Builders of small welding cells buy the robot ready to bolt down and wire up. They need a six-axis arc-welding robot arm, delivered with its wire feeder and torch, for brackets, frames and furniture in steel. Their operators are welders, not robot specialists, so wearing parts and torches must be changeable on site.

The arm stands on the cell's steel floor plate, which is drilled to suit it and takes M16 bolts. Cabinet and welding source are separate. The torch is a 350 A type for 1.2 mm wire. Spatter and grinding dust fall on everything, and welding current must never pass through the arm. If control fails at full speed, the arm must be stopped mechanically, as ISO 10218-1 asks.

The maker has machining, gear-cutting, sheet-metal, welding, painting and assembly shops. It buys from foundries of every kind, forges, extruders, moulders of plastic and rubber, heat treaters and drive suppliers.

| Need | Target or limit |
|---|---|
| Payload at the flange, torch included | 6 kg, centred up to 60 mm ahead of the face and 50 mm off its axis; lighter loads farther out, up to the same moments |
| Reach, base axis to wrist centre | 1,400 mm |
| Base swing | at least ±140° |
| Speed, every axis | at least 175°/s in short moves |
| Torch roll with its cable fitted | at least ±150° |
| Repeatability | ±0.08 mm |
| Mass | at most 170 kg |
| Fixed base, without plugs | at most 350 mm wide, 500 mm long |
| Supply; rated motor power | 220 V; 4,150 W in all |
| Tool interface | ISO 9409-1-40-4-M6 |
| Volume | 400 a year |
| Works cost, without cabinet and source | under €6,500 |

The designer's answer:

**What the stretched arm asks of the shoulder**

The reach splits into 170 mm from the base axis to the shoulder, 575 mm of lower arm, and 657 mm from elbow to wrist centre (640 along the forearm, 150 above the elbow axis). That makes 1,402 mm.

The worst static case is the arm straight out. I estimate 16 kg for the lower arm, 19.5 kg for the elbow with feeder, 7.4 kg for the forearm and 1.5 kg for the wrist. About the shoulder, 9.81 × (16 × 0.29 + 19.5 × 0.675 + 7.4 × 1.075 + 1.5 × 1.23 + 6 × 1.39) gives about 350 N m. The same sum about the elbow gives about 115 N m.

**An open chain, without link or balancer**

A parallel link would let the elbow motor sit at the shoulder. But that motor weighs 2.8 kg, so at the elbow it costs J2 only 2.8 × 9.81 × 0.575 = 16 N m. A link with its bearings isn't worth that. A balancer isn't needed either, as the drive below holds the arm.

The lower arm is carried on one side. The reducers' own angular-contact bearings take the overhang, and the harness gets a free outer face. The supplier must confirm their moment rating.

**Three joints that must not rattle**

A planetary gearbox with 3 arcminutes of backlash lets the wrist move 1,232 × 0.00087 = 1.1 mm when the load reverses. J1 to J3 therefore get two-stage cycloidal reducers.

- J2: a 4.8 N m motor through 81:1 at 80% efficiency gives 311 N m, which is too little. Teeth of 18 and 54 make it 121:1 and 460 N m. Full speed, 198°/s, then takes 4,000 rpm from a motor rated at 3,000, which it may do in short moves.
- J1: no gravity, but about 48 kg m² at full stretch. The same motor and reducer size at 81:1 give 310 N m rated and 900 N m peak, so 202°/s takes about 0.2 s, rotor aside.
- J3: 2.4 N m through 81:1 gives 155 N m against 115.

A hollow J1 reducer with its motor beside it would let the cables rise through the middle. The cost aim rules it out: with the motor on the axis, J1 and J2 share one motor and one reducer size. The cables go round the pedestal instead.

Six M12 screws at 45 kN on a 108 mm circle hold J2's output by friction: 6 × 45 × 0.15 × 54 = 2,190 N m, against a peak of 1,030.

**A solid wrist, with the torch cable outside**

A hollow wrist would protect the torch cable, but it needs large-bore reducers at J5 and J6. The cost aim decides for a solid one. The cable arches from the feeder on the elbow, over a support rod, to the torch. This limits J6, which could turn ±320° bare, to about half a turn each way.

The two 100 W wrist motors lie across the forearm, 180 and 105 mm behind the wrist centre, and drive through toothed belts and strain-wave units. J6 also needs a pair of mitre gears. The payload's lever is √(160² + 50²) = 168 mm, or 9.9 N m. J5 gives 16 and J4 22. J6 needs 2.9 N m and has 7.

J4's 200 W motor stands 85 mm off the axis, so that a tube of 17 mm bore can bring the wrist's leads through the reducer. The six motors add up to 4,150 W.

**Iron below the shoulder, aluminium beyond it**

Each kilogram at the elbow takes 5.6 N m from J2, so the lower arm, elbow, forearm and wrist body are A356-T6. The base is grey iron. The turret is ductile iron, because its stop lug takes a blow.

At 400 a year, sand casting suits these hollow shapes; die-casting tools for such large pieces would not pay back. It asks for 1.5° of draft, 4 mm of stock on machined faces, and windows through which the cores are held and cleared. The walls of arm, elbow and forearm are mostly 7 to 9 mm. Sheet covers on gaskets close the windows of arm and forearm.

Flat plates are laser-cut, round parts turned, and the pinions hobbed and case-hardened. One belt cover, symmetrical both ways, fits both sides of the wrist.

**Stopping a runaway**

At 202°/s the stretched arm carries ½ × 48 × 3.53² ≈ 300 J, or 320 J with the rotor. J1 and J2 each meet blocks of polyurethane, 32 mm square and 40 long, one degree past their range. I estimate peaks of 35 and 40 kN, and 165 MPa in the turret's lug. J3 has a smaller buffer on a steel bush. Every motor has a brake.

**Keeping welding current out**

Torch and sensor stand on a laminate disc 18 mm thick, with 4.4 mm between the flange's screw heads and the sensor. The feeder stands on a 20 mm laminate block. Its live screws are sunk and capped, and the screws from below end in separate blind inserts.

**Cables that roll, swing and twist**

Between pedestal and wall the base leaves a ring 60 mm wide. Two bundles lie there in rolling loops, which follow J1's ±160° inside a drum 306 mm across. One bundle goes on outside the lower arm, in free loops over J2 and J3.

The wrist's four leads twist with J4: 150° over 470 mm is 320° a metre, against a rating of 360.

**Building and servicing it**

The harness is clamped into the open base before the turret comes down over it. The elbow and the forearm with its wrist are built aside, then bolted on. Belts are laid on and tensioned in view before their covers close.

The anchors stand on a 252 mm square, 178 mm from the axis, so a straight key passes the 168 mm skirt. The encoders' back-up cell has its own cap outside the connector box. After a motor or belt change, a pin or blade through both links resets the axis's zero.

**Check against the brief**

- Payload: static torque met at all joints, with the estimated masses and cables aside; J2 needs about 350 of its 460 N m, J3 about 115 of 155. The supplied torch and sensor reach farther out than the 6 kg load, but at about 2.2 kg and 250 mm they ask only some 5 N m of J5. The moment ratings of the reducers' bearings are to be tested.
- Reach: met, 1,402 mm.
- Base swing: met, ±160°.
- Speed: met in short moves; the slowest axes reach 198°/s. J2's rated torque holds only to 148°/s.
- Torch roll: to be tested. The outside cable sets it, at about ±180°.
- Repeatability: to be tested.
- Mass: to be tested; estimated at 150 kg.
- Fixed base: met, 308 × 442 mm over the rim seal and the connectors.
- Supply and motor power: met, 220 V and 4,150 W.
- Tool interface: met, four M6 on a 40 mm circle, with a 50 mm rim, a 25 mm recess and a 6 mm dowel.
- Volume: the processes suit 400 a year; foundry and shop capacity is to be tested.
- Cost: not costed; whether it stays under €6,500 has to be summed from suppliers' quotes and shop hours. Shared J1 and J2 drives, the solid wrist, sand castings and the common belt cover serve it.
- Mechanical stops and insulation: to be tested. The stop forces are an energy sum only, and J4 to J6 have brakes but no end stops. J4's leads reach their rated twist at 360 × 0.47 = 169°, and J6's torch cable its limit at about half a turn. How far these three axes run on under their brakes must be worked out before release, and stops added if that is too far.
- Dust and spatter: to be tested. The J4 belt case closes metal to metal, without a gasket; its joints must first be given one, or a bead of sealant.
- Torch and anchors: met, a 350 A torch with a tip for 1.2 mm wire, and four M16 bolts.
- Service on site: to be tested with welders; a belt change also needs the zero reset.

Other trade-offs remain. The endless J4 belt goes round the wrist's leads, so changing it means pulling two plugs and lifting box and lid. Some machined edges of the elbow need a hand scraper. The arm may be lifted only when folded, on four M8 eye bolts; slung stretched out, it would tip. A yellow warning plate, 80 × 36 mm, therefore shows the folded pose; it is glued to the turret's drum, just below the two near eyes.

design.py (build123d, millimetres) builds the pieces and their assembly, and ends with product, the parts list, where each made piece names the folder of its shop programs. Its other words: bodies: what moves as one, the first standing still; joins: how the copies of a body hold; joints: a tree, each at 0 in the pose drawn; couples: gears, screws, belts and cables; cables: drawn only; order: each copy with the way it comes from, and how far; show: about six seconds of the product at work; stands: false if it is held, hung or bolted down; mounted: what a wall, door or bench holds; part_of: the larger machine; yearly: how many are made in a year; spec: the ratings, loads, sizes and flows of such a product; drives: what moves each axis; tools: tool points with their payload. Part 1 of 6:

FILE: design.py
"""Six-axis arc-welding robot arm: 6 kg payload, 1,400 mm reach, with wire feeder and torch."""
import math
from bisect import bisect
from functools import cache
from itertools import accumulate
from types import SimpleNamespace as Sizes
from typing import NamedTuple

from build123d import *


# ---------------------------------------------------------------- axes
SHOULDER_OUT, SHOULDER_UP = 170, 430  # J2 in front of J1 and above the floor
ARM = 575  # J2 to J3
RISE = 150  # J3 to the forearm's axis
FORE = 640  # along the forearm to the wrist centre
HAND = 100  # wrist centre to the tool flange
LEAN, PITCH, BEND = 45, 19, 83  # lower arm back from upright, forearm up from level, wrist down from straight
LIMITS = {"J1": (-160, 160), "J2": (-110, 70), "J3": (-65, 120), "J4": (-150, 150), "J5": (-110, 105), "J6": (-320, 320)}
POSE = {"J1": 0, "J2": LEAN, "J3": PITCH - LEAN, "J4": 0, "J5": -BEND, "J6": 0}
MASTER = {"J1": 0, "J2": 70, "J3": 45, "J4": 0, "J5": 0, "J6": 0}  # where a pin (J1 to J3) or a blade (J4 to J6) enters both links and sets the encoder's zero
MASTER_PIN, KEYWAY = 6, 5

# ---------------------------------------------------------------- shop sizes
STOCK = 4  # on the faces of castings, at the parting
DRAFT = 1.5
BLEND = 3  # where a boss or rib grows out of a casting
LEAD = 0.5  # lead-in chamfer of seats and spigots
RING_LEAD = Sizes(angle=20, length=3)  # of a bore that an O-ring is pushed into, ISO 3601-2
REAM_STOCK = 0.1  # a side
RACE_PRESS = 0.01  # of a ball bearing's outer ring in its seat (N7)
RACE_SLIP = 0.02  # of the shaft in its inner ring, where it slides home and is then set with retaining compound
FLOAT = 0.4  # left at a shoulder where a reducer's own bearing already sets the length
PLAY = 0.04  # off the diameter of a spigot in its H7 seat
DOWEL_PRESS = {"aluminium": 0.02, "steel": 0.01}  # off the reamed hole of an m6 dowel that has an open way out, and that only its grip holds
DIAMOND_PINS = {10: (19.5, 10), 6: (11.5, 6), 4: (10, 5)}  # by diameter: length, and how much of it is the round shank; at the reducers the pin is caught between the floors of its two holes
DIAMOND_PRESS = 0.025  # of the shank (s6) in its H7 hole
DIAMOND = Sizes(land=0.2, waist=0.6, under=0.01, neck=0.5)  # their heads: width of the two lands and across the relief, in diameters; the lands are ground g6, beyond a neck for the wheel
GASKET = Sizes(t=1, fitted=0.8)  # NBR sheet under the covers
PITCHES = {2: 0.4, 3: 0.5, 4: 0.7, 5: 0.8, 6: 1, 8: 1.25, 10: 1.5, 12: 1.75, 16: 2}  # ISO metric coarse
CLEAR = {2: 2.4, 3: 3.4, 4: 4.5, 5: 5.5, 6: 6.6, 8: 9, 10: 11, 12: 13.5, 16: 18}  # ISO 273 medium
HEAD = {2: 3.8, 3: 5.5, 4: 7, 5: 8.5, 6: 10, 8: 13, 10: 16, 12: 18, 16: 24}  # ISO 4762
KEY = {2: 1.5, 3: 2.5, 4: 3, 5: 4, 6: 5, 8: 6, 10: 8, 12: 10, 16: 14}

# ---------------------------------------------------------------- servo motors, shaft along +z from the mounting face
# stator, body, length: distances behind that face. power, signal: (thread, distance) of the sockets, 0 for a flat one. grams
MOTOR_130 = Sizes(side=130, across=164, flange=10, pilot=110, pilot_h=5, pcd=145, bolt=8, shaft=22, reach=55, key=6, end_tap=6, stator=(28, 78), body=120, cap=86, length=164,
                  bore=106, rotor=60, bearing=(25, 52, 15), power=(23, 98), signal=(17, 142), grams=(850, 3500, 1000, 1300, 750, 60, 110), finish="black paint", called="1.5 kW 4.8 Nm 130 mm")
MOTOR_80 = Sizes(side=80, across=104, flange=8, pilot=70, pilot_h=3, pcd=90, bolt=5, shaft=19, reach=35, key=6, end_tap=5, stator=(34, 72), body=98, cap=70, length=130,
                 bore=66, rotor=38, bearing=(20, 42, 12), power=(17, 85), signal=(12, 114), grams=(320, 1150, 340, 620, 240, 35, 70), finish="aluminium", called="750 W 2.4 Nm 80 mm")
MOTOR_60 = Sizes(side=60, across=80, flange=7, pilot=50, pilot_h=3, pcd=70, bolt=4, shaft=14, reach=28, key=0, end_tap=0, stator=(13, 36), body=68, cap=58, length=92,
                 bore=50, rotor=28, bearing=(15, 32, 9), power=(17, 48), signal=(12, 80), grams=(95, 380, 200, 240, 240, 22, 40), finish="black paint", called="200 W 0.64 Nm 60 mm")
MOTOR_40 = Sizes(side=40, across=54, flange=6, pilot=30, pilot_h=2.5, pcd=46, bolt=4, shaft=8, reach=24, key=0, end_tap=0, stator=(9, 36), body=70, cap=38, length=102,
                 bore=32, rotor=18, bearing=(9, 20, 6), power=(0, 45), signal=(0, 62), grams=(30, 180, 120, 100, 150, 8, 10), finish="black paint", called="100 W 0.32 Nm 40 mm")
SOCKET_H = 5  # threaded sockets for the circular plugs
PLUGS = {23: Sizes(pitch=1, nut=28, high=16, body=22, centre=28, reach=40, cable=11, grams=110), 17: Sizes(pitch=1, nut=21, high=11, body=16, centre=20, reach=30, cable=7, grams=45),
         16: Sizes(pitch=0.75, nut=19, high=12, body=16, centre=21, reach=34, cable=7, grams=35),
         12: Sizes(pitch=1, nut=15, high=13, body=12, centre=21, reach=32, cable=5, grams=22)}  # right-angle plugs by their thread
FLAT_PLUG = Sizes(high=7, pad=2.5, spigot_h=3, reach=14, cable=4)  # low plugs of the 40 mm motors; each passes the J4 tube beside the other three leads
# their D-shaped spigots fit one way round only, and neither enters the other's plug
FLAT_KEYS = {"power": Sizes(size=(18, 12, 1), spigot=[(-3, -4.5), (3, -3), (3, 3), (-3, 4.5)], screws=[(-6.5, 0), (6.5, 3.5)]),
             "signal": Sizes(size=(16, 11, 1), spigot=[(-5.5, -3.5), (5.5, -3.5), (4, 0), (-4, 0)], screws=[(-5.5, 3), (5.5, 3)])}
TIE_PCD, TIE_L = 112, 12  # tie screws on the shoulder of the 130 mm motors; only so much of their length is drawn
KEY_OUT, KEY_ROOM = 2.5, 2.8  # of a 6 mm key over its shaft, DIN 6885
KEY_RELIEF = Sizes(deep=3.5, corner=0.5, land=6)  # groove in a pinion's bore into which the keyway runs out, and the bore that is left behind it
FLAT = 0.5  # depth of the flats that set screws bear on

# ---------------------------------------------------------------- two-stage cycloidal reducers, +z from the motor side to the output face
PINS = 40
CYCLO_40 = Sizes(length=76, spigot=160, flange=190, flange_z=(26, 50), case_end=68, pcd=175, bolts=12, bolt=8, out=146, out_pcd=108, out_bolt=12, out_depth=22, dowel=10,
                 journal=124, race=148, race_z=(3, 48), race_w=13, pin_circle=136, pin=6, throw=1.3, disc_z=(20, 32.5), disc_w=11.5, post=18, post_pcd=98,
                 crank=36, crank_d=14, cam=24, bore=38, planet_z=(66, 73), cord=3, rings=(155, 135), grams=9300)
CYCLO_25 = Sizes(length=62, spigot=113, flange=133, flange_z=(22, 42), case_end=56, pcd=123, bolts=12, bolt=5, out=98, out_pcd=70, out_bolt=8, out_depth=16, dowel=6,
                 journal=86, race=104, race_z=(3, 39), race_w=10, pin_circle=96, pin=4, throw=1, disc_z=(16, 26.5), disc_w=9.5, post=14, post_pcd=66,
                 crank=24, crank_d=10, cam=16, bore=22, planet_z=(53, 59), cord=2, rings=(110, 89), grams=3800)
OUT_ANGLES = (58, 90, 122, 238, 270, 302)  # output screws, between the planets
DOWEL_ANGLE = 74
PILOT = 5  # depth of the recess that takes a reducer's output
HUB_STOCK = 2  # left round the heads of its screws
# gap: motor face to reducer; sleeve, seal: the pinion's hub and the lip seal on it (outside, width); wall: motor face to the grease room; screw: holds the pinion; keyway: its length in the pinion
DRIVE_1 = Sizes(motor=MOTOR_130, gear=CYCLO_40, gap=36, module=1, teeth=(24, 48), sleeve=35, seal=(50, 7), wall=20, screw=50, keyway=33)
DRIVE_2 = Sizes(motor=MOTOR_130, gear=CYCLO_40, gap=22, module=1, teeth=(18, 54), sleeve=35, seal=(50, 7), wall=19, screw=40, keyway=33)
DRIVE_3 = Sizes(motor=MOTOR_80, gear=CYCLO_25, gap=56, module=0.8, teeth=(20, 40), sleeve=30, seal=(42, 7), wall=16, screw=50, keyway=21)
BACKLASH = 0.06
PLUG = 8  # grease plugs
SEAL_WASHERS = {5: (9, 1), 6: (10, 1), 8: (18, 2.5), 12: (24, 3)}  # outside and thickness, under the screws that pass through a grease room; M8 and M12 are hardened

# ---------------------------------------------------------------- strain-wave units, +z from the input side to the output face
# dowel: diameter and length; dowels: radius and angle, uneven so that the link fits one way only
WAVE_25 = Sizes(length=54, rear=88, flange=110, flange_z=(30, 44), nose=90, nose_end=48, cup=64, cup_z=(6, 32), out=80, hub=50, hollow=24,
                pcd=100, bolts=8, bolt=4, out_pcd=58, out_bolts=8, out_bolt=5, out_depth=10, dowel=(5, 10), dowels=[(29, 0)], ratio=50, grams=(820, 480, 170))
WAVE_17 = Sizes(length=28, rear=48, flange=62, flange_z=(4, 11), nose=48, nose_end=22, cup=43, cup_z=(4, 14), out=36, hub=16, hollow=0,
                pcd=56, bolts=6, bolt=3, out_pcd=27, out_bolts=6, out_bolt=3, out_depth=8, dowel=(4, 10), dowels=[(13.5, 0), (13.5, 120)], ratio=80, grams=(170, 120, 80))
WAVE_14 = Sizes(length=38, rear=44, flange=60, flange_z=(11, 33), nose=44, nose_end=34, cup=36, cup_z=(8, 24), out=30, hub=16, hollow=0,
                pcd=52, bolts=6, bolt=3, out_pcd=18, out_bolts=6, out_bolt=3, out_depth=8, dowel=(3, 8), dowels=[(10.5, 0), (10.5, 120)], ratio=50, grams=(290, 88, 55))

# ---------------------------------------------------------------- end stops
# J1 and J2 meet blocks of 95 Shore A polyurethane, one degree past their limits. From full speed and reach with 6 kg, J1 brings 320 J with its rotor, and J2 340 J with rotor and gravity.
# The block gives 23 and 24 mm and takes 260 and 295 J, the arm's flex the rest: peaks of 35 and 40 kN, which are 165 MPa in the turret's lug and 105 MPa in the arm's ears.
PAD = Sizes(side=32, long=40, seat=6, screws=[(7, 7), (-7, -7)])
# J3 meets polyurethane on a steel bush with 20 kN. The spigot takes the shear, and the screw's preload of 24 kN holds the bush down.
BUFFER_8 = Sizes(d=28, h=18, bush=18, spigot=12, screw=8, length=40)

# ---------------------------------------------------------------- harnesses: the main one runs from the base's connectors to J1 to J4, the feeder and the junction box, in two sleeved bundles
# The wrist's runs on from that box: four leads of loose ETFE cores in braid, rated for 360 degrees of twist a metre each way. J4 gives them 150 over 470 mm, 320 a metre.
# diameter of each cable, and its radius and angle in the bundle
TURRET_LAY = {"J1 power": (11, 6.4, 180), "J2 power": (11, 6.4, 0), "J1 signal": (7, 8.4, 270), "J2 signal": (7, 8.4, 90)}
ARM_LAY = {"J4 power": (7, 0, 0), "wrist signal": (7, 7.1, 0), "feeder": (7, 7.1, 60), "earth": (4, 8, 105), "wrist power": (7, 7.1, 150), "J3 power": (7, 7.1, 210),
           "J3 signal": (5, 8.1, 262), "J4 signal": (5, 8.1, 308)}
WRIST_LAY = {"J5 power": (4, 2.9, 45), "J5 signal": (4, 2.9, 135), "J6 power": (4, 2.9, 225), "J6 signal": (4, 2.9, 315)}
# behind each of the base's connectors its cables lie in one full turn, which lets the plate come 150 mm off
POWER_LAY = {"J1 power": (11, 7, 54), "J2 power": (11, 7, 306), "earth": (4, 13.5, 285), "base earth": (4, 14.2, 303),
             "wrist power": (7, 11.5, 112), "J3 power": (7, 6, 144), "J4 power": (7, 6, 216), "feeder": (7, 11.5, 248)}
SIGNAL_LAY = {"J2 signal": (7, 4.2, 60), "J1 signal": (7, 4.2, 180), "wrist signal": (7, 4.2, 300), "J3 signal": (5, 7, 0), "J4 signal": (5, 7, 240), "battery": (2, 6, 120)}
SERVICE_LOOPS = (Sizes(lay=POWER_LAY, x=168, y=(-12, -42), z=80, r=42), Sizes(lay=SIGNAL_LAY, x=166, y=(22, 44), z=70, r=31))  # their centres, from the first cable in to the last out
BUSH_SPREAD = 1.4  # of the wrist's leads in the lid's bush
SPREAD = 1.1  # a bundle opens out by this where a seal has a hole for each cable
CLAMP = Sizes(size=(30, 50, 3), high=36, screws=[(0, 16.5), (0, -16.5)], seat=30)  # DIN 3015-1, group 3
CLAMP_BORES = {"Cable clamp": 21.3, "Wide cable clamp": 24}  # for the arm's bundle and the turret's
CLIP = Sizes(wide=9, wall=1.5, tab=1.2, out=13)  # rubber-lined P-clips, DIN 3016; out: from the screw to the middle of the loop
CLIP_BORES = {"Wrist lead clip": 10, "J3 lead clip": 12}
# the bent brackets that hold a clamp out beside the lower arm. screws: from the heel to them; high, aside: to the clamp
STAY = Sizes(t=6, bend=8, wide=36, toe=25.5, head=56)
STAYS = {"Deck bracket": Sizes(screws=66.5, high=80, aside=45), "Elbow bracket": Sizes(screws=96, high=88, aside=70)}
EARTH = Sizes(seat=16, washer=0.7, lug=1, reach=19, high=5)  # earth points: bare seat, toothed washer, and the ring lug with its barrel

# ---------------------------------------------------------------- base
BASE_R, BASE_H, BASE_WALL, BASE_FLOOR = 153, 163, 10, 12
BASE_PARTING = 15
FOOT_SQUARE, FOOT, FOOT_H, FOOT_OUT = 252, 82, 36, 146  # anchors' square; side, height and reach of a foot
BOX_X, BOX_W, BOX_TOP = 252, 150, 145  # connector box
BOX_WINDOW = (122, 104, 10)
PEDESTAL_R, PEDESTAL_PLATE = 83, 22
PIPE_HOLE, PIPE_HOLE_Z = (40, 36, 14), 103  # in the pedestal, for the grease pipe
DRAIN = Sizes(x=165, z=121, boss=56, pipe=8, thread=6, centre=11, reach=20)  # a pipe between two elbows brings J1's grease outlet to a plug in the box's far wall
J1_LUG_R, J1_LUG = 200, 28  # reach and width of the turret's stop lug
J1_PAD = Sizes(r=186, z=183, angle=15, behind=42)  # the buffers' seats lie so far behind a radius at that angle from the back
STOP_BLOCK = Sizes(x=197, size=(48, 92, 8), sunk=16, foot=15, high=53, screws=[(0, 33), (0, -33)], seat=5)  # carries them; the walls of its pocket take the shear
J1_POST, J1_PIN_R = (98, 124, 20, 185), 161.5  # carries that block: length, width, corner and middle; the mastering hole in it
ZERO_MARK = Sizes(z=(145, 155), t=0.8, angle=12)  # bright plate under the lug
V_RING = Sizes(land=295, width=6, high=6.5, groove=8)  # type L, on the rim, with its lip on the turret's skirt
LOOP_R, LOOP_CLAMP, LOOP_TURN = 113, 42, 130  # the bundles' rolling loops: radius, and the angles of clamp and U-turn from the back
PLATE = (168, 146, 6)  # connector plate
PLATE_SCREWS = (132, 114)
SOCKET = Sizes(spots=[(-39, 0), (39, 0)], hole=(35, 82, 2), flange=(43, 113, 4), flange_t=4, screws=(32, 103), body=(43, 93, 4), high=29, back=20)  # motor and encoder connectors, size 16B
EARTH_AT, BASE_EARTH = (0, -45), (96, 0)  # earth points on the plate and on the base's floor
BOX_SIDE = 72  # y of the flats on the box's far wall
BATTERY_CAP = Sizes(x=195, z=75, size=(100, 66, 8), room=(80, 58, 5.5), high=23, top=3, screws=(90, 48), hole=6, hole_at=(-34, 23))  # the cell is changed under it, outside the connector box
BOARD = Sizes(size=(76, 42), t=1.6, at=(1, -7), screws=(68, 34), relief=(64, 36, 6), corner=3, lead=(-24, 14), holder=(-26, -2))  # encoder battery board
HOLDER_LUGS = [(2.75, 6), (49.25, -6)]  # holes of the AA holder, from its plus pin

# ---------------------------------------------------------------- turret
SKIRT_R, SKIRT_Z, SKIRT_TOP, SKIRT_WALL = 168, 165, 201, 19
DRUM_R, DECK = 142, 262  # DECK carries the J1 motor
SHOULDER_R, SHOULDER_FAR = 103, 68
J2_FACE = -22  # y of the J2 motor's face
RIM_Y, RIM_W, RIM_TAPER = -50, 11, 8  # the rim that guards the J2 motor
WEB_FAR, WEB_FOOT, WEB_BACK, WEB_WALL = 56, (-148, 196), -88, 12  # far face, foot of the sloping front, back
CHAMBER = (99, 132, 246)  # harness room under the deck: radii and roof
ENTRY = Sizes(x=115, slot=(30, 64, 8), size=(42, 96, 6), high=17, apart=32, screws=[(0, 41.5), (0, -41.5)])  # split frame in which both bundles leave the deck; every plug passes the slot
GUARD = (-138, 18, 206, 292, 156)  # rib that guards the harness: x, thickness, bottom, top, reach in y
J2_ANVIL = Sizes(angle=167, half=7, r=(106, 152), end=108)  # cast between the two J2 buffers: from upright, half its angle, radii, y of its end
J2_PAD = Sizes(r=122, y=90)
J2_PLINTH = [(-205, 345), (-190, 280, 12), (-112, 280, 10), (-74, 346, 12), (-74, 402)]  # thickens the web under the anvil and ties it to the barrel
J2_PIN, J2_PIN_Y = (114, 63), 72  # mastering hole in the rear ear: radius, and angle from the arm's axis; its boss on the turret
# The robot is slung folded, with J1 0, J2 70, J3 -65, J4 90 and J5 0, on four equal 6 mm wire ropes of 2 m. Its centre of mass then hangs 50 mm or more inside the eyes, and the ropes clear the arm.
EYE_R, EYE_ANGLES = 125, (-98, -45)  # the near eye bolts
FAR_EYES = [(88, 78), (-51, 78)]  # inside the plane of the lower arm
# warning plate on the drum, below and between the near eyes; its figure is the folded arm at 1:30, as (x, z) corners
LIFT_PLATE = Sizes(z=(216, 252), t=0.8, angle=32, groove=0.3, figure=[(-6, 220), (6, 220), (6, 223), (-2, 226), (-3, 234.1), (13, 240.3), (13, 247), (-12, 249), (-12, 247), (11, 245.1), (11, 241.7), (-8, 234.3)])
DECK_STAY_X = -10

# ---------------------------------------------------------------- lower arm: z along it, rows (z, y near, y far, -back, front, fullness)
ARM_ROWS = [(-86, 80, 116, -86, 86, 5), (4, 80, 118, -86, 86, 5), (50, 80, 124, -75, 86, 5), (110, 80, 142, -56, 76, 5), (185, 80, 157, -48, 60, 5),
            (300, 76, 154, -45, 46, 5), (410, 68, 147, -44, 45, 5), (495, 60, 135, -47, 51, 5), (565, 58, 110, -56, 56, 5), (631, 58, 98, -56, 56, 5)]
ARM_ENDS = (86, 56)
ARM_WALL = 9
LOW_HUB = Sizes(r=91, floor=20, pad=79, pad_y=124, window=136, pcd=147)
TOP_HUB = Sizes(r=71, floor=14, pad=57, pad_y=112, window=92, pcd=103)
PAD_ROOM = 2  # milled free round each hub cover; the arm keeps its full wall behind this step
TOP_SKIRT_Y = 40
HATCH = Sizes(z=300, y=159, size=(48, 110), window=(26, 74), screws=(36, 94))  # closes the core's window
ARM_PAD, ARM_CLAMPS, ARM_EARTH_AT = (206, 418), [(0, 224), (16, 400)], (-14, 375)  # the harness runs outside, over the hatch: span of its pad, x and z of its two clamps and of the earth point
# stop ears, rear and front, as rows (x, y near, y far, z low, z high) from their joint's axis; the buffers meet their lower faces, at J3 2.5 degrees past the limits
J2_EARS = [[(0, 72, 108, 24.3, 100), (84, 74.2, 105.8, 38.2, 89), (132, 75.5, 104.5, 46.2, 62)], [(0, 72, 108, 26.2, 114), (-70, 73.8, 106.2, 56.5, 111), (-114, 75, 105, 75.5, 89)]]
J3_EARS = [[(0, 36, 68, -21, 14), (92, 38.4, 65.6, -18.6, 9)], [(0, 36, 68, 46, 75), (-50, 37.3, 66.7, 48.4, 73.6), (-73, 38, 66, 63, 72.8)]]
J3_PIN = (80, 90)  # mastering hole in the rear ear: radius, and angle from the arm's axis
COVER_T = 2

# ---------------------------------------------------------------- elbow housing: origin on J3, the forearm points to -x
J3_FACE, ELBOW_NEAR, ELBOW_R = -60, -70, 67  # y of the J3 motor's face and of the barrel's rim
ELBOW_FRONT, ELBOW_BACK = -232, -30
ELBOW_ROWS = [(-236, 60, 60, 2), (-204, 60, 60, 2), (-172, 54, 54, 2), (-105, 54, 54, 2.2), (-68, 52, 56, 3.5), (-26, 50, 59, 5)]  # x, half height, half width, fullness
NECK = [(-34, 30), (-92, 120), (-27, 120), (-27, 101), (67, 101), (67, 4)]
NECK_Y, NECK_BACK, ELBOW_WALL = (-50, 36), 64, 7  # the neck meets the J4 housing without a blend
J3_STOP_R, J3_LUG_Y, J3_LUG = 86, 38, Sizes(root=27, tip=15, near=-12)  # carries the J3 buffer: half widths and near face, sized for a blow at full speed
J4_BLOCK = Sizes(x=(-226, -208), top=82, half=8)  # holds the mastering keyway of J4
SADDLE = (-196, -76, 64, 26)  # pad for the feeder: from, to, height over the forearm's axis, half width
SADDLE_SCREWS = [(x, y) for x in (-186, -158) for y in (-8, 16)]
J4_UNIT_X = -184
J4_OFFSET = 85  # J4 motor to the near side of the axis: belt HTD 350-5M
CASE = Sizes(near=-128, far=43, high=86, deep=34, room=33, floor=3.5, corner=12, lid=4)  # J4 belt case
J4_PLATE = Sizes(t=6, step=-52, shoulder=-56, tongue=-44, slide=3)  # the J4 motor's slide lies on a step of the case, and its tongue runs under the lid
CASE_SCREWS = [(y, way * z) for y, z in ((34, 34), (-42, 18)) for way in (1, -1)]
PLATE_SLOTS = [(y, way * z) for y, z in ((-118, 34), (-66, 37)) for way in (1, -1)]
LID_SCREWS = [(-42, z) for z in (38, -38)]
JUNCTION = Sizes(y=6, size=(48, 64, 8), room=(40, 56, 5.5), deep=42, top=5, flange=4, screws=[(y, z) for y in (20, -8) for z in (38, -38)])  # box on the lid, where the wrist's harness begins
# its two flange sockets, of different threads: z on the box, side of the flange, square of the screws, hole in the box
RECEPTACLES = {"wrist power": Sizes(thread=23, z=15, flange=28, screws=22.6, hole=20), "wrist signal": Sizes(thread=16, z=-16, flange=26, screws=20, hole=16)}
RECEPTACLE = Sizes(t=2.5, neck=6.5, back=7)
J4_BEARING, TUBE_BEARING = (30, 42, 7), (20, 32, 7)  # 6806 and 6804
J4_SHAFT, J4_TUBE = (32, 24), (22, 17)  # outside and bore of the hollow drive shaft and of the cable tube
J4_HUB = Sizes(z=-2, t=6, pilot=30, pilot_h=3, pcd=42)  # where the drive shaft meets the wave generator
TUBE_SEAT, TUBE_NOSE = 20, 8  # the tube's seat in the flange, and how far it stands out of it
NECK_CLIP = (-14, 80)  # y and z of the screw of the clip that holds J3's two cables behind the neck
ELBOW_PAD = Sizes(x=-57, y=61, size=(60, 44, 6))  # carries the harness bracket

# ---------------------------------------------------------------- forearm: origin on its axis above J3
COLLAR_D, COLLAR_X, COLLAR_T, COLLAR_PCD, COLLAR_SPIGOT, COLLAR_NECK = 120, -252, 10, 108, 76, 97
COLLAR_ANGLES = (66, 82, 98, 114)  # its screws stand above and below, where a straight driver passes the cheeks
FORE_ROWS = [(-590, 46, 42, 7), (-500, 46, 42, 7), (-414, 46, 42, 7), (-390, 46, 44, 2.8), (-362, 46, 46, 2), (-300, 47, 47, 2), (-256, 47, 47, 2)]  # x, half width, half height, fullness
FORE_WALL, SIDE_RIB = 8, 30
CHEEK_IN, CHEEK_OUT, CHEEK_R = 33, 50, 44
FORK_ROOT = 53  # wrist centre to the root of the fork
BELT_RUN = {"J5": 180, "J6": 105}  # HTD 520-5M and 370-5M
COVER_RUN, COVER_H, COVER_WALL, COVER_EDGE, COVER_SCREW_R, COVER_SEAT = 212, 20, 4, 9, 37, 12
COVER_SCREWS = [(-COVER_RUN / 2 - COVER_SCREW_R, 0), (COVER_RUN / 2 + COVER_SCREW_R, 0), *((x, way * COVER_SCREW_R) for x in (-78, 0, 78) for way in (1, -1))]
SEAT_Y = 40  # y of the seats of the wrist motors' plates, the J5 unit and the bearing cap
MOTOR_PLATE = Sizes(size=(76, 46), t=4, screws=(60, 24), slide=2, window=(46, 52, 6))
BELLY = Sizes(x=-495, z=-45, size=(156, 86), window=(128, 62), screws=[(x, y) for x in (-66, 0, 66) for y in (37, -37)])  # wiring cover under the wrist box
LEAD_EAR = Sizes(x=-455, y=26, z=-39, t=9, size=(14, 11, 3))  # in the belly's window, for the clip at which the wrist's leads stop twisting
BELT_PITCH, BELT_W, BELT_BACK, PULLEY_W, PULLEY_RIM = 5, 9, 1.7, 11, 1.5  # HTD 5M
PULLEY_TEETH = {"wrist": 32, "J4": 36}  # the J5 belt passes round the tail of the J6 motor
PULLEY_UNDER, GROOVE_W, GROOVE_H = 0.57, 3.2, 2.2  # HTD 5M: pitch line to tip, and the groove
PULLEY_Y = 52  # inner face of the wrist pulleys

# ---------------------------------------------------------------- wrist: origin at its centre, the flange points to -z
WRIST_R, WRIST_Y, NOSE_D, NOSE_END = 36, 31, 60, 60
WRIST_BORE, WRIST_WEB, TRUNNION_PCD = 33, 6, 40
WRIST_PORTS = [(-8, 10), (8, 55)]  # grease inlet and outlet of the mitre gears: y, and angle up from the front
TRUNNION = Sizes(flange=46, t=4, shoulder=28.5, land=13.5, collar=10.5)
SMALL_BEARING, WRIST_BEARING = (8, 16, 5), (25, 37, 7)  # 688 and 6805
SHAFT_SEATS, SHAFT_ENDS = (24, 49), (11, 64)  # from the wrist centre: span of a gear shaft's bearings, and its ends
CARRIER_D = 30
MITRE = Sizes(module=1, teeth=24, face=5, hub=16, screw=19, backlash=0.12)
FLANGE = Sizes(d=58, rim=50, rim_h=7, recess=25, recess_h=9, pcd=40, dowel=6, t=16.5)  # ISO 9409-1-40-4-M6; 6 mm of the recess stay free over the screws' heads

# ---------------------------------------------------------------- welding gear: distances from the wrist centre along the flange's axis
DISC_D, DISC_T, DISC_FLOOR, DISC_PILOT, SENSOR_PCD = 60, 18, 6, 3, 47  # the disc keeps 4.4 mm between the screws of the arm and the sensor
WASHER_ROOM = 12.5  # counterbores in the insulators
INSERTS = {4: Sizes(d=6.5, pitch=0.75, length=8, hole=5.8), 6: Sizes(d=9, pitch=1, length=12, hole=8.1)}  # self-tapping steel inserts in the laminate
SENSOR = Sizes(d=58, end=163, boot=39, collar=34, face=176, pilot=20, stem=16, stem_h=7, screw=10, lead=160, cable=6, button=100)  # lead, button: the angles at which they stand
TOOL_DOWEL, SENSOR_DOWEL, BRACKET_DOWEL = (4, 10), (0, 15), (-12.5, 0)  # diameter and length of the torch mount's dowels, and where two of them stand
TORCH_OUT = 109  # the torch's axis in front of the flange's
TORCH = Sizes(d=42, top=143, boss=36, boss_z=(274, 298), thread=30, nut=309, neck=17, bend_at=402, bend=22, radius=100, lead=32, nozzle=23, nozzle_l=56, key=(5, 2, 5))
BRACKET = [(-17, 176, 3), (54, 176, 14), (80, 212, 30), (80, 298, 4), (56, 298, 6), (56, 236, 20), (33, 202, 12), (-17, 202, 3)]  # (out, along, radius)
BRACKET_T, TONGUE_T, CLAMP_D, CLAMP_TAIL = 28, 12, 50, 58
CLAMP_SCREWS, CLAMP_DOWELS = ([(out, z) for z in (280, 292)] for out in (65, 75))
PINCH = Sizes(half=11, end=31, screws=25, slit=2)  # the clamp's own lug, on its far side
FEEDER_PLATE = Sizes(x=(-198, -30), half=48, t=6)
INSULATOR = Sizes(x=(-142, -22), half=46, t=20, screws=[(x, y) for x in (-128, -44) for y in (37, -37)])
FEEDER_FEET = [(x, y) for x in (-84, -62) for y in (-20, 14)]
TORCH_CABLE = 24
FEEDER = Sizes(x=(-100, 66), plate=(-22, -8), rolls=(-50, 12), roll=36, motor=(-19, 138, 60, 84), arm_z=222)  # a bought unit
WIRE_Y, WIRE_Z = -32, 176  # the wire's line through the feeder
ROD = Sizes(d=18, wall=3, y=-32, start=-148, legs=(30, 130, 62), bends=(28, 34), radius=60, hanger=38)  # support of the torch cable


# ================================================================ planes, patterns and machined features
def on_x(x, way=1, y=0, z=0):
    return Plane((x, y, z), x_dir=(0, 1, 0), z_dir=(way, 0, 0))


def on_y(y, way=1, x=0, z=0):
    return Plane((x, y, z), x_dir=(1, 0, 0), z_dir=(0, way, 0))


def on_z(z, way=1, x=0, y=0):
    return Plane((x, y, z), x_dir=(1, 0, 0), z_dir=(0, 0, way))


def polar(r, angle):
    return r * math.cos(math.radians(angle)), r * math.sin(math.radians(angle))


def ring(pcd, count, start=None):
    """Evenly spaced places on a circle; without a start they straddle the x axis."""
    return [polar(pcd / 2, (180 / count if start is None else start) + 360 * k / count) for k in range(count)]


def corners(w, h):
    return [(w / 2, h / 2), (-w / 2, h / 2), (-w / 2, -h / 2), (w / 2, -h / 2)]


def out_spots(gear):
    return [polar(gear.out_pcd / 2, a) for a in OUT_ANGLES]


def dowel_spots(unit):
    return [polar(*spot) for spot in unit.dowels]


MIDDLE = [(0, 0)]
SLOPE = math.tan(math.radians(DRAFT))


class Cut(NamedTuple):
    """A machined feature at each of spots on face, whose normal points out of the metal.
    face: a flat, cleared to depth above it. pocket: milled. seat: H7 with a lead-in, a long one in a ring seat. drill, ream, tap: holes. through: a tap that runs out."""
    kind: str
    face: Plane
    size: float | tuple  # a diameter, or width, height and corner radius
    depth: float
    spots: list = MIDDLE


def tap_drill(m):
    return round(m - PITCHES[m] + 0.01, 1)


def tap_hole_depth(m, depth):
    return depth + 2.5 * PITCHES[m]


def turned(profile):
    """A solid of revolution about z from (radius, z) corners; a third number rounds that corner."""
    with BuildPart(mode=Mode.PRIVATE) as part:
        revolve(Plane.XZ * outline(profile), Axis.Z)
    return part.part


def outline(points):
    """A face from (x, y) corners; a third number rounds that corner."""
    if sum(a[0] * b[1] - a[1] * b[0] for a, b in zip(points, [*points[1:], points[0]])) < 0:
        points = points[::-1]
    turns = []
    for k, point in enumerate(points):
        before, here, after = (Vector(*points[(k + step) % len(points)][:2]) for step in (-1, 0, 1))
        a, b = (before - here).normalized(), (after - here).normalized()
        r, half = point[2] if len(point) > 2 else 0, math.radians(a.get_angle(b)) / 2
        turns.append([here + a * (r / math.tan(half)), here + (a + b).normalized() * (r / math.sin(half) - r), here + b * (r / math.tan(half))] if r else [here])
    edges = []
    for turn, following in zip(turns, [*turns[1:], turns[0]]):
        if len(turn) > 1:
            edges.append(Edge.make_three_point_arc(*turn))
        if (turn[-1] - following[0]).length > 1e-6:
            edges.append(Edge.make_line(turn[-1], following[0]))
    return Face(Wire(edges))


def tube(outer, inner, z0, z1):
    return turned([(inner / 2, z0), (outer / 2, z0), (outer / 2, z1), (inner / 2, z1)])


def stepped(start, *steps, bore=False):
    """(radius, z) corners of a shaft or a bore from start through steps of (diameter, end), with its outside edges chamfered."""
    radii, ends, out, points = [d / 2 for d, _ in steps], [start, *(z for _, z in steps)], 1 if bore else -1, []
    for k, r in enumerate(radii):
        for end, other, way in ((ends[k], k - 1, 1), (ends[k + 1], k + 1, -1)):
            drop = (radii[other] - r) * out if 0 <= other < len(radii) else 2 * LEAD
            points += [(r + out * LEAD, end), (r, end + way * LEAD)][::way] if r and drop >= 2 * LEAD else [(r, end)]
    return points


def blank(profile):
    return turned(profile.outside + profile.bore[::-1])


def cutter(cut):
    """What one feature takes away, with its face at z = 0."""
    kind, _, size, depth, _ = cut
    if isinstance(size, tuple):
        with BuildPart(mode=Mode.PRIVATE) as part:
            with BuildSketch():
                RectangleRounded(*size)
            extrude(amount=depth if kind == "face" else -depth)
        return part.part
    r = size / 2
    if kind == "face":
        return tube(size, 0, 0, depth)
    if kind == "seat":
        return turned([(0, 0), (r + LEAD, 0), (r, -LEAD), (r, -depth), (0, -depth)])
    if kind == "ring seat":
        return turned([(0, 0), (r + RING_LEAD.length * math.tan(math.radians(RING_LEAD.angle)), 0), (r, -RING_LEAD.length), (r, -depth), (0, -depth)])
    if kind == "tap":
        core, floor = tap_drill(size) / 2, -tap_hole_depth(size, depth)
        return turned([(0, 0), (r, 0), (r, -depth), (core, -depth), (core, floor), (0, floor)])
    if kind == "ream":
        return turned([(0, 0), (r, 0), (r, -depth), (r - REAM_STOCK, -depth), (r - REAM_STOCK, -depth - 1), (0, -depth - 1)])
    return tube(size, 0, -depth, 0)


def machine(cuts):
    """Cuts these features into the part that is being built."""
    for cut in cuts:
        tool = cutter(cut)
        with Locations(cut.face), Locations(*cut.spots):
            add(tool, mode=Mode.SUBTRACT)


def drafted(plane, face, height, edge=0.0):
    """A prism that narrows by the pattern's draft as it leaves plane, with its top edge rounded."""
    with BuildPart(mode=Mode.PRIVATE) as part:
        extrude(face, height, dir=(0, 0, 1), taper=DRAFT)
        if edge:
            fillet(part.edges().group_by(Axis.Z)[-1], edge)
    return plane.location * part.part


def oblong(w, h, r, x=0, y=0):
    return outline([(x + u, y + v, r) for u, v in corners(w, h)])


def cone(plane, d0, d1, height):
    return plane.location * turned([(0, 0), (d0 / 2, 0), (d1 / 2, height), (0, height)])


def both_ways(points, near, far, edge=0.0):
    """A drafted prism from (x, z) corners on the parting y = 0, out to y = near and y = far."""
    return [drafted(on_y(0, -1), outline(points), -near, edge), drafted(on_y(0), outline([(p[0], -p[1], *p[2:]) for p in points]), far, edge)]


# ================================================================ flowing bodies, lofted through rows
def section(x, y0, y1, z0, z1, n, mid, slope):
    """The outline across X at x: y0 to y1 wide at height mid, z0 to z1 high. n: 2 an ellipse, 6 nearly square. Both halves lean in from mid by slope, the draft."""
    y, half, edges = (y0 + y1) / 2, (y1 - y0) / 2, []
    for high in (z1 - mid, z0 - mid):
        lean = min(slope * abs(high), 0.6 * half)
        turns = [k * math.pi / 400 for k in range(401)]
        rise = [abs(math.sin(t)) ** (2 / n) if 0 < k < 400 else 0 for k, t in enumerate(turns)]
        fine = [Vector(x, y + (half - lean * r) * math.copysign(abs(math.cos(t)) ** (2 / n), math.cos(t)), mid + high * r) for t, r in zip(turns, rise)]
        run = [0, *accumulate((b - a).length for a, b in zip(fine, fine[1:]))]
        spots = [(bisect(run, s := run[-1] * k / 12) - 1, s) for k in range(1, 12)]
        points = [fine[0], *(fine[i] + (fine[i + 1] - fine[i]) * ((s - run[i]) / (run[i + 1] - run[i])) for i, s in spots), fine[-1]]
        ways = [Vector(0, -lean, way * high).normalized() * (run[-1] / 12) for way in (1, -1)]
        edges.append(Edge.make_spline(points, ways, parameters=list(range(13)), scale=False))
    return Wire(edges)


def barrel_end(row, depth):
    """Rows that close an end as a barrel about y."""
    x, y0, y1, z0, z1, n, mid = row
    return [(x + depth * (1 - math.sqrt(1 - f * f)), y0, y1, mid + (z0 - mid) * f, mid + (z1 - mid) * f, n, mid)
            for f in (0.12, 0.2, 0.3, 0.4, 0.5, 0.6, 0.7, 0.8, 0.87, 0.93, 0.97, 0.99, 1)]


def even(rows):
    """Rows at even steps, on curves that pass through the given ones and never overshoot them."""
    steps = [math.hypot(b[0] - a[0], max(abs(v - u) for u, v in zip(a[1:5], b[1:5]))) for a, b in zip(rows, rows[1:])]
    rates = [[(v - u) / h for u, v in zip(a, b)] for a, b, h in zip(rows, rows[1:], steps)]
    slopes = [rates[0], *([2 * p * q / (p + q) if p * q > 0 else 0 for p, q in zip(a, b)] for a, b in zip(rates, rates[1:])), rates[-1]]
    out, count = [], min(max(round(sum(steps) / 15), 20), 40)
    for i in range(count):
        s, k = i * sum(steps) / (count - 1), 0
        while k < len(steps) - 1 and s > steps[k]:
            s, k = s - steps[k], k + 1
        t, h = s / steps[k], steps[k]
        out.append([(1 + 2 * t) * (1 - t) ** 2 * a + t * (1 - t) ** 2 * h * p + t * t * (3 - 2 * t) * b + t * t * (t - 1) * h * q
                    for a, b, p, q in zip(rows[k], rows[k + 1], slopes[k], slopes[k + 1])])
    return out


def flowing(rows, at=Plane.XY, ends=None):
    """A smooth solid along X through rows (x, y0, y1, z0, z1, n), parted at z = 0. ends: the radii of barrels about y that close it."""
    rows = [(*row, 0) for row in rows]
    if ends:
        rows = barrel_end(rows[0], ends[0]) + rows[1:-1] + barrel_end(rows[-1], -ends[1])[::-1]
    rows = even(rows)
    near = [(rows[max(k - 1, 0)], rows[min(k + 1, len(rows) - 1)]) for k in range(len(rows))]
    steep = [min(math.hypot(1, max(abs(b[1] - a[1]), abs(b[2] - a[2])) / (b[0] - a[0])), 4) for a, b in near]
    return Solid.make_loft([at * section(*row, SLOPE * s) for row, s in zip(rows, steep)])


def inside(rows, wall):
    return [(x, y0 + wall, y1 - wall, z0 + wall, z1 - wall, n) for x, y0, y1, z0, z1, n in rows]


# ================================================================ what the three cycloidal joints share
def out_face(drive):
    """From the motor's face to the reducer's output face."""
    return drive.gap + drive.gear.length


def reverse(plane, z=0):
    """The plane z further along the normal, looking back."""
    return Plane(plane.offset(z).origin, plane.x_dir, -plane.z_dir)


def housing_cuts(drive, axis):
    """The seats of motor, seal and reducer case. axis lies in the motor's face and points along its shaft."""
    motor, gear = drive.motor, drive.gear
    flange, recess = axis.offset(drive.gap + gear.flange_z[0]), motor.pilot_h + 1
    lip = recess + drive.seal[1] + 1
    return {"pilot": Cut("seat", reverse(axis), motor.pilot, recess),
            "seal": Cut("seat", reverse(axis, recess), drive.seal[0], lip - recess),
            "throat": Cut("pocket", reverse(axis, lip), drive.sleeve + 4, drive.wall - lip + 1),
            "motor screws": Cut("tap", reverse(axis), motor.bolt, motor.bolt + 4.5, ring(motor.pcd, 4)),
            "plug": Cut("through", reverse(axis), PLUG, drive.wall + 4, [(motor.side / 2 + 6, 0)]),
            "spigot": Cut("ring seat", flange, gear.spigot, gear.flange_z[0] + 1),
            "case screws": Cut("tap", flange, gear.bolt, 2 * gear.bolt + 2, ring(gear.pcd, gear.bolts))}


def grease_room(drive, axis, mouth):
    """The cored room between motor and reducer, which the seats are bored from. mouth: the (radius, z) corners beyond the flange's seat."""
    r, throat = drive.gear.spigot / 2 - 2.5, drive.sleeve / 2 - 1
    return axis.location * turned([(0, -3 * STOCK), (throat, -3 * STOCK), (throat, drive.wall), (r, drive.wall, 2), *([(r, mouth[0][1])] + mouth), (0, mouth[-1][1])])


def hub_cuts(gear, face, floor):
    """The seat of a reducer's output in a hub. face looks at the reducer; floor: the metal behind it."""
    return {"pilot": Cut("seat", face.offset(PILOT), gear.out, PILOT),
            "screws": Cut("drill", face, CLEAR[gear.out_bolt], floor, out_spots(gear)),
            "dowel": Cut("ream", face, gear.dowel, gear.dowel, [polar(gear.out_pcd / 2, -DOWEL_ANGLE)]),
            "heads": Cut("face", reverse(face, -floor), SEAL_WASHERS[gear.out_bolt][0] + 2, STOCK, out_spots(gear)),
            "plugs": Cut("through", reverse(face, -floor - HUB_STOCK), PLUG, floor + HUB_STOCK, ring(2 * gear.crank, 2, 0))}


def buffer_cuts(buffer, face, spots=MIDDLE):
    """The seat of a buffer's spigot, and the thread in its floor."""
    return {"seat": Cut("seat", face, buffer.bush, buffer.spigot, spots),
            "screw": Cut("tap", face.offset(-buffer.spigot), buffer.screw, buffer.length + buffer.screw - buffer.h - buffer.spigot + 2 * PITCHES[buffer.screw], spots)}


def clamp_screws(face):
    return Cut("tap", face, 6, 11.5, CLAMP.screws)


def pad_screws(face):
    """A buffer's two threads; those from the anvil's other side pass between them."""
    return Cut("tap", face, 4, 7.5, PAD.screws)


def keyway(face, length, depth):
    """For the mastering blade: along the face's x."""
    return Cut("pocket", face, (length, KEYWAY, 2), depth)


def named(prefix, cuts):
    return {f"{prefix} {name}": cut for name, cut in cuts.items()}


J1_AXIS, J2_AXIS, J3_AXIS = on_z(DECK, -1), on_y(J2_FACE, 1, -SHOULDER_OUT, SHOULDER_UP), on_y(J3_FACE)
PEDESTAL_TOP = DECK - out_face(DRIVE_1)
LOW_HUB_Y, TOP_HUB_Y = J2_FACE + out_face(DRIVE_2), J3_FACE + out_face(DRIVE_3)

# ================================================================ base
BOX_FACE = on_x(BOX_X, 1, 0, (BASE_PARTING + BOX_TOP) / 2)
BATTERY_FACE, DRAIN_FACE = on_y(BOX_SIDE, 1, BATTERY_CAP.x, BATTERY_CAP.z), on_y(BOX_SIDE, 1, DRAIN.x, DRAIN.z)
BOARD_FACE, STOP_SEAT = Plane(BATTERY_FACE.location * Pos(*BOARD.at)), on_z(BASE_H - STOP_BLOCK.sunk, 1, STOP_BLOCK.x)
BASE_CUTS = {
    "sole": Cut("face", on_z(0, -1), (2 * BASE_R + 20, 2 * BASE_R + 20, 20), STOCK + 1),
    "anchors": Cut("drill", on_z(FOOT_H), CLEAR[16], FOOT_H, corners(FOOT_SQUARE, FOOT_SQUARE)),
    "floor dowels": Cut("ream", on_z(0, -1), 10, 14, [(14 - FOOT_OUT, y) for y in (88, -88)]),
    "rim": Cut("face", on_z(BASE_H, 1, 40), (2 * BASE_R + 100, 2 * BASE_R + 20, 20), STOCK + 1),
    "pedestal": Cut("face", on_z(PEDESTAL_TOP + PILOT), 2 * PEDESTAL_R + 8, STOCK),
    **named("J1", hub_cuts(CYCLO_40, on_z(PEDESTAL_TOP), PEDESTAL_PLATE)),
    "anchor seats": Cut("face", on_z(FOOT_H - 2), 32, 3, corners(FOOT_SQUARE, FOOT_SQUARE)),
    "stop pocket": Cut("pocket", STOP_SEAT.offset(STOP_BLOCK.sunk), STOP_BLOCK.size, STOP_BLOCK.sunk),
    "stop screws": Cut("through", STOP_SEAT, 10, STOP_SEAT.origin.Z - BOX_FACE.origin.Z - BOX_WINDOW[1] / 2, STOP_BLOCK.screws),
    "mastering": Cut("ream", on_z(BASE_H), MASTER_PIN, 12, [(J1_PIN_R, 0)]),
    "clamp screws": Cut("through", on_z(0, -1), 6, BASE_FLOOR, [polar(LOOP_R + v, way * LOOP_CLAMP) for way in (1, -1) for _, v in CLAMP.screws]),
    "earth screw": Cut("through", on_z(0, -1, *BASE_EARTH), 6, BASE_FLOOR),
    "earth seat": Cut("face", on_z(BASE_FLOOR - 2, 1, *BASE_EARTH), EARTH.seat, 3),
    "back": Cut("face", BOX_FACE, (BOX_W + 20, BOX_TOP, 10), 2 * STOCK),
    "plate screws": Cut("tap", BOX_FACE, 5, 12, corners(*PLATE_SCREWS)),
    "battery flat": Cut("face", BATTERY_FACE, (BATTERY_CAP.size[0] + 4, BATTERY_CAP.size[1] + 4, 11), STOCK + 2),
    "cap screws": Cut("tap", BATTERY_FACE, 4, 7.5, corners(*BATTERY_CAP.screws)),
    "battery lead": Cut("drill", BATTERY_FACE, BATTERY_CAP.hole, BOX_SIDE - BOX_WINDOW[0] / 2, [BATTERY_CAP.hole_at]),
    "board relief": Cut("pocket", BOARD_FACE, BOARD.relief, 4),
    "board screws": Cut("tap", BOARD_FACE, 3, 6, corners(*BOARD.screws)),
    "drain seat": Cut("face", DRAIN_FACE, EARTH.seat, STOCK),
    "drain": Cut("through", DRAIN_FACE, PLUG, BOX_SIDE - DRAIN.boss),
}


@cache
def base_skin():
    top, low = BASE_H + STOCK, BASE_PARTING + STOCK
    up, down = on_z(BASE_PARTING), on_z(BASE_PARTING, -1)
    inner, clipped, box_from, box_to = FOOT_OUT - FOOT, FOOT_OUT - 16, 100, BOX_X + STOCK + 2
    feet = [outline([(u * x, v * y, r) for x, y, r in ((inner, inner, 8), (FOOT_OUT, inner, 8), (FOOT_OUT, clipped, 10), (clipped, FOOT_OUT, 10), (inner, FOOT_OUT, 8))])
            for u, v in corners(2, 2)]
    with BuildPart() as skin:
        add(turned([(0, -STOCK), (BASE_R - low * SLOPE, -STOCK), (BASE_R, BASE_PARTING), (BASE_R - (top - BASE_PARTING) * SLOPE, top), (0, top)]))
        add([half for foot in feet for half in (drafted(up, foot, FOOT_H - BASE_PARTING, 3), drafted(down, foot, low))])
        fillet(skin.edges(Select.NEW), BLEND)
        add(drafted(up, oblong(box_to - box_from, BOX_W + 4, 8, (box_to + box_from) / 2), BOX_TOP - BASE_PARTING, 3))
        add(drafted(on_z(BOX_TOP - 8), oblong(*J1_POST), top - BOX_TOP + 8))
    return skin.part

@cache
def base_rooms():
    """The ring-shaped harness room with the connector box, and the hollow under the pedestal."""
    wall, top, head = BASE_R - BASE_WALL, BASE_H + 3 * STOCK, PEDESTAL_TOP + PILOT + STOCK - 1
    under = PEDESTAL_TOP - PEDESTAL_PLATE - HUB_STOCK
    hollow = turned([(0, -3 * STOCK), (PEDESTAL_R - 10, -3 * STOCK), (PEDESTAL_R - 13, under, 4), (0, under)])
    with BuildPart() as room:
        add(turned([(0, head), (PEDESTAL_R - 2, head), (PEDESTAL_R, BASE_FLOOR, 4), (wall, BASE_FLOOR, 3), (wall - top * SLOPE, top), (0, top)]))
        extrude(BOX_FACE.offset(3 * STOCK) * oblong(*BOX_WINDOW), 110 - BOX_X - 3 * STOCK)
        extrude(on_x(PEDESTAL_R / 2, 1, 0, PIPE_HOLE_Z) * oblong(*PIPE_HOLE), PEDESTAL_R / 2 + 10)
        add(hollow, mode=Mode.SUBTRACT)
        extrude(on_y(DRAIN.boss, 1, DRAIN.x, DRAIN.z + 4) * oblong(20, 28, 8), BOX_SIDE - DRAIN.boss, mode=Mode.SUBTRACT)
    return [room.part, hollow]


def make_base():
    with BuildPart() as base:
        add(base_skin())
        add(base_rooms(), mode=Mode.SUBTRACT)
        machine(BASE_CUTS.values())
        add(tube(V_RING.land + 2 * V_RING.groove, V_RING.land, BASE_H - V_RING.width, BASE_H), mode=Mode.SUBTRACT)
    return base.part


# ================================================================ J1 stop block: z = 0 in its pocket
J1_PAD_SEATS = [Plane(STOP_SEAT.location.inverse() * Rot(0, 0, way * J1_PAD.angle) * on_y(-way * J1_PAD.behind, way, J1_PAD.r, J1_PAD.z).location) for way in (1, -1)]
STOP_CUTS = {"heads": Cut("face", on_z(STOP_BLOCK.seat), HEAD[10] + 1, STOP_BLOCK.foot - STOP_BLOCK.seat, STOP_BLOCK.screws),
             "screws": Cut("drill", on_z(STOP_BLOCK.seat), CLEAR[10], STOP_BLOCK.seat, STOP_BLOCK.screws)}


def stop_foot():
    long, wide, corner = STOP_BLOCK.size
    return oblong(long - 0.2, wide - 0.2, corner + 1)


def stop_wedge():
    """Its flanks lie square to the lug's path."""
    seat, end = J1_PAD_SEATS[0].origin, STOP_BLOCK.size[0] / 2 - 1
    flank = [(x, seat.Y + (x - seat.X) * math.tan(math.radians(J1_PAD.angle)), r) for x, r in ((-end, 1), (end, 3))]
    return outline([*flank, *((x, -y, r) for x, y, r in flank[::-1])])


def make_stop_block():
    with BuildPart() as block:
        extrude(stop_foot(), STOP_BLOCK.foot)
        extrude(stop_wedge(), STOP_BLOCK.high)
        machine([*STOP_CUTS.values(), *map(pad_screws, J1_PAD_SEATS)])
    return block.part


# ================================================================ turret
J1_CUTS, J2_CUTS = housing_cuts(DRIVE_1, J1_AXIS), housing_cuts(DRIVE_2, J2_AXIS)
J1_FLANGE_Z, J2_FLANGE_Y = J1_CUTS["spigot"].face.origin.Z, J2_CUTS["spigot"].face.origin.Y
SHOULDER_END = J2_AXIS.offset(SHOULDER_FAR - J2_FACE)
DECK_SLOPE = math.tan(math.radians(1.2))  # draft of the deck, which stands along the pull
J2_BOSS, J2_MASTER = J2_AXIS.offset(J2_PIN_Y - J2_FACE), [polar(J2_PIN[0], J2_PIN[1] + MASTER["J2"] - 90)]
ANVIL_FOOT = J2_AXIS.offset(WEB_FAR - J2_FACE)
J2_PAD_SEATS = [Plane(ANVIL_FOOT.location * Rot(0, 0, J2_ANVIL.angle + way * J2_ANVIL.half - 90) * Rot(way * DRAFT, 0, 0) * on_y(0, way, J2_PAD.r, J2_PAD.y - WEB_FAR).location) for way in (1, -1)]
EYES, DECK_T = [*(polar(EYE_R, angle) for angle in EYE_ANGLES), *FAR_EYES], DECK - CHAMBER[2]
ENTRY_FACE, DECK_STAY = on_z(DECK, 1, ENTRY.x), on_z(DECK, 1, DECK_STAY_X, HATCH.y - STAYS["Deck bracket"].screws).rotated((0, 0, 180))
TURRET_CUTS = {
    "skirt": Cut("face", on_z(SKIRT_Z, -1), 2 * SKIRT_R + 10, 2 * STOCK),
    "J1 flange": Cut("face", on_z(J1_FLANGE_Z, -1), 2 * CHAMBER[0] + 4, STOCK),
    "deck": Cut("face", on_z(DECK, 1, 41), (214, 144, 28), STOCK + 1),
    **named("J1", J1_CUTS),
    "J1 mastering": Cut("ream", on_z(SKIRT_Z, -1), MASTER_PIN, SKIRT_TOP - SKIRT_Z + 5, [(J1_PIN_R, 0)]),
    "harness": Cut("pocket", ENTRY_FACE, ENTRY.slot, DECK_T + 7),
    "entry screws": Cut("through", ENTRY_FACE, 5, DECK_T + 1, ENTRY.screws),
    "eye seats": Cut("face", on_z(DECK), 28, STOCK, EYES),
    "eyes": Cut("through", on_z(DECK), 8, DECK_T + 6, EYES[:3]),
    "blind eye": Cut("tap", on_z(DECK), 8, 15, EYES[3:]),
    "bracket seat": Cut("face", DECK_STAY.shift_origin(DECK_STAY.origin + (0, 16, 0)), (STAY.wide + 6, STAYS["Deck bracket"].screws + STAY.toe + 4, 11), STOCK),
    "bracket screws": clamp_screws(DECK_STAY),
    "J2 end": Cut("face", SHOULDER_END, 2 * SHOULDER_R + 4, 2 * STOCK),
    "front buffer": pad_screws(J2_PAD_SEATS[0]),
    "rear buffer": pad_screws(J2_PAD_SEATS[1]),
    "J2 mastering boss": Cut("face", J2_BOSS, 24, STOCK + 1, J2_MASTER),
    "J2 mastering": Cut("ream", J2_BOSS, MASTER_PIN, 12, J2_MASTER),
    "J2 flange": Cut("pocket", SHOULDER_END, CYCLO_40.flange + 2, SHOULDER_FAR - J2_FLANGE_Y),
    "J2 motor": Cut("face", reverse(J2_AXIS), MOTOR_130.across + 2, STOCK),
    **named("J2", J2_CUTS),
}


def web_side(y, inset=0.0):
    """Side view of the shoulder at y, drawn in by inset: a barrel, a front that slopes down to the skirt, and an upright back."""
    r, back = SHOULDER_R - inset, WEB_BACK - min(inset, 2.5 + inset / 4) - max(inset - 12, 0)
    centre, foot = Vector(-SHOULDER_OUT, SHOULDER_UP), Vector(WEB_FOOT[0] + inset, WEB_FOOT[1])
    run = foot - centre
    touch = centre + Vector(*polar(r, math.degrees(math.atan2(run.Y, run.X) - math.acos(r / run.length))))
    meet = Vector(back, SHOULDER_UP - math.sqrt(r ** 2 - (back + SHOULDER_OUT) ** 2))
    path = [meet, Vector(back, foot.Y), foot, touch]
    edges = [Edge.make_three_point_arc(touch, centre + Vector(0, r), meet), *(Edge.make_line(a, b) for a, b in zip(path, path[1:]))]
    return on_y(y, -1) * Face(Wire(edges))
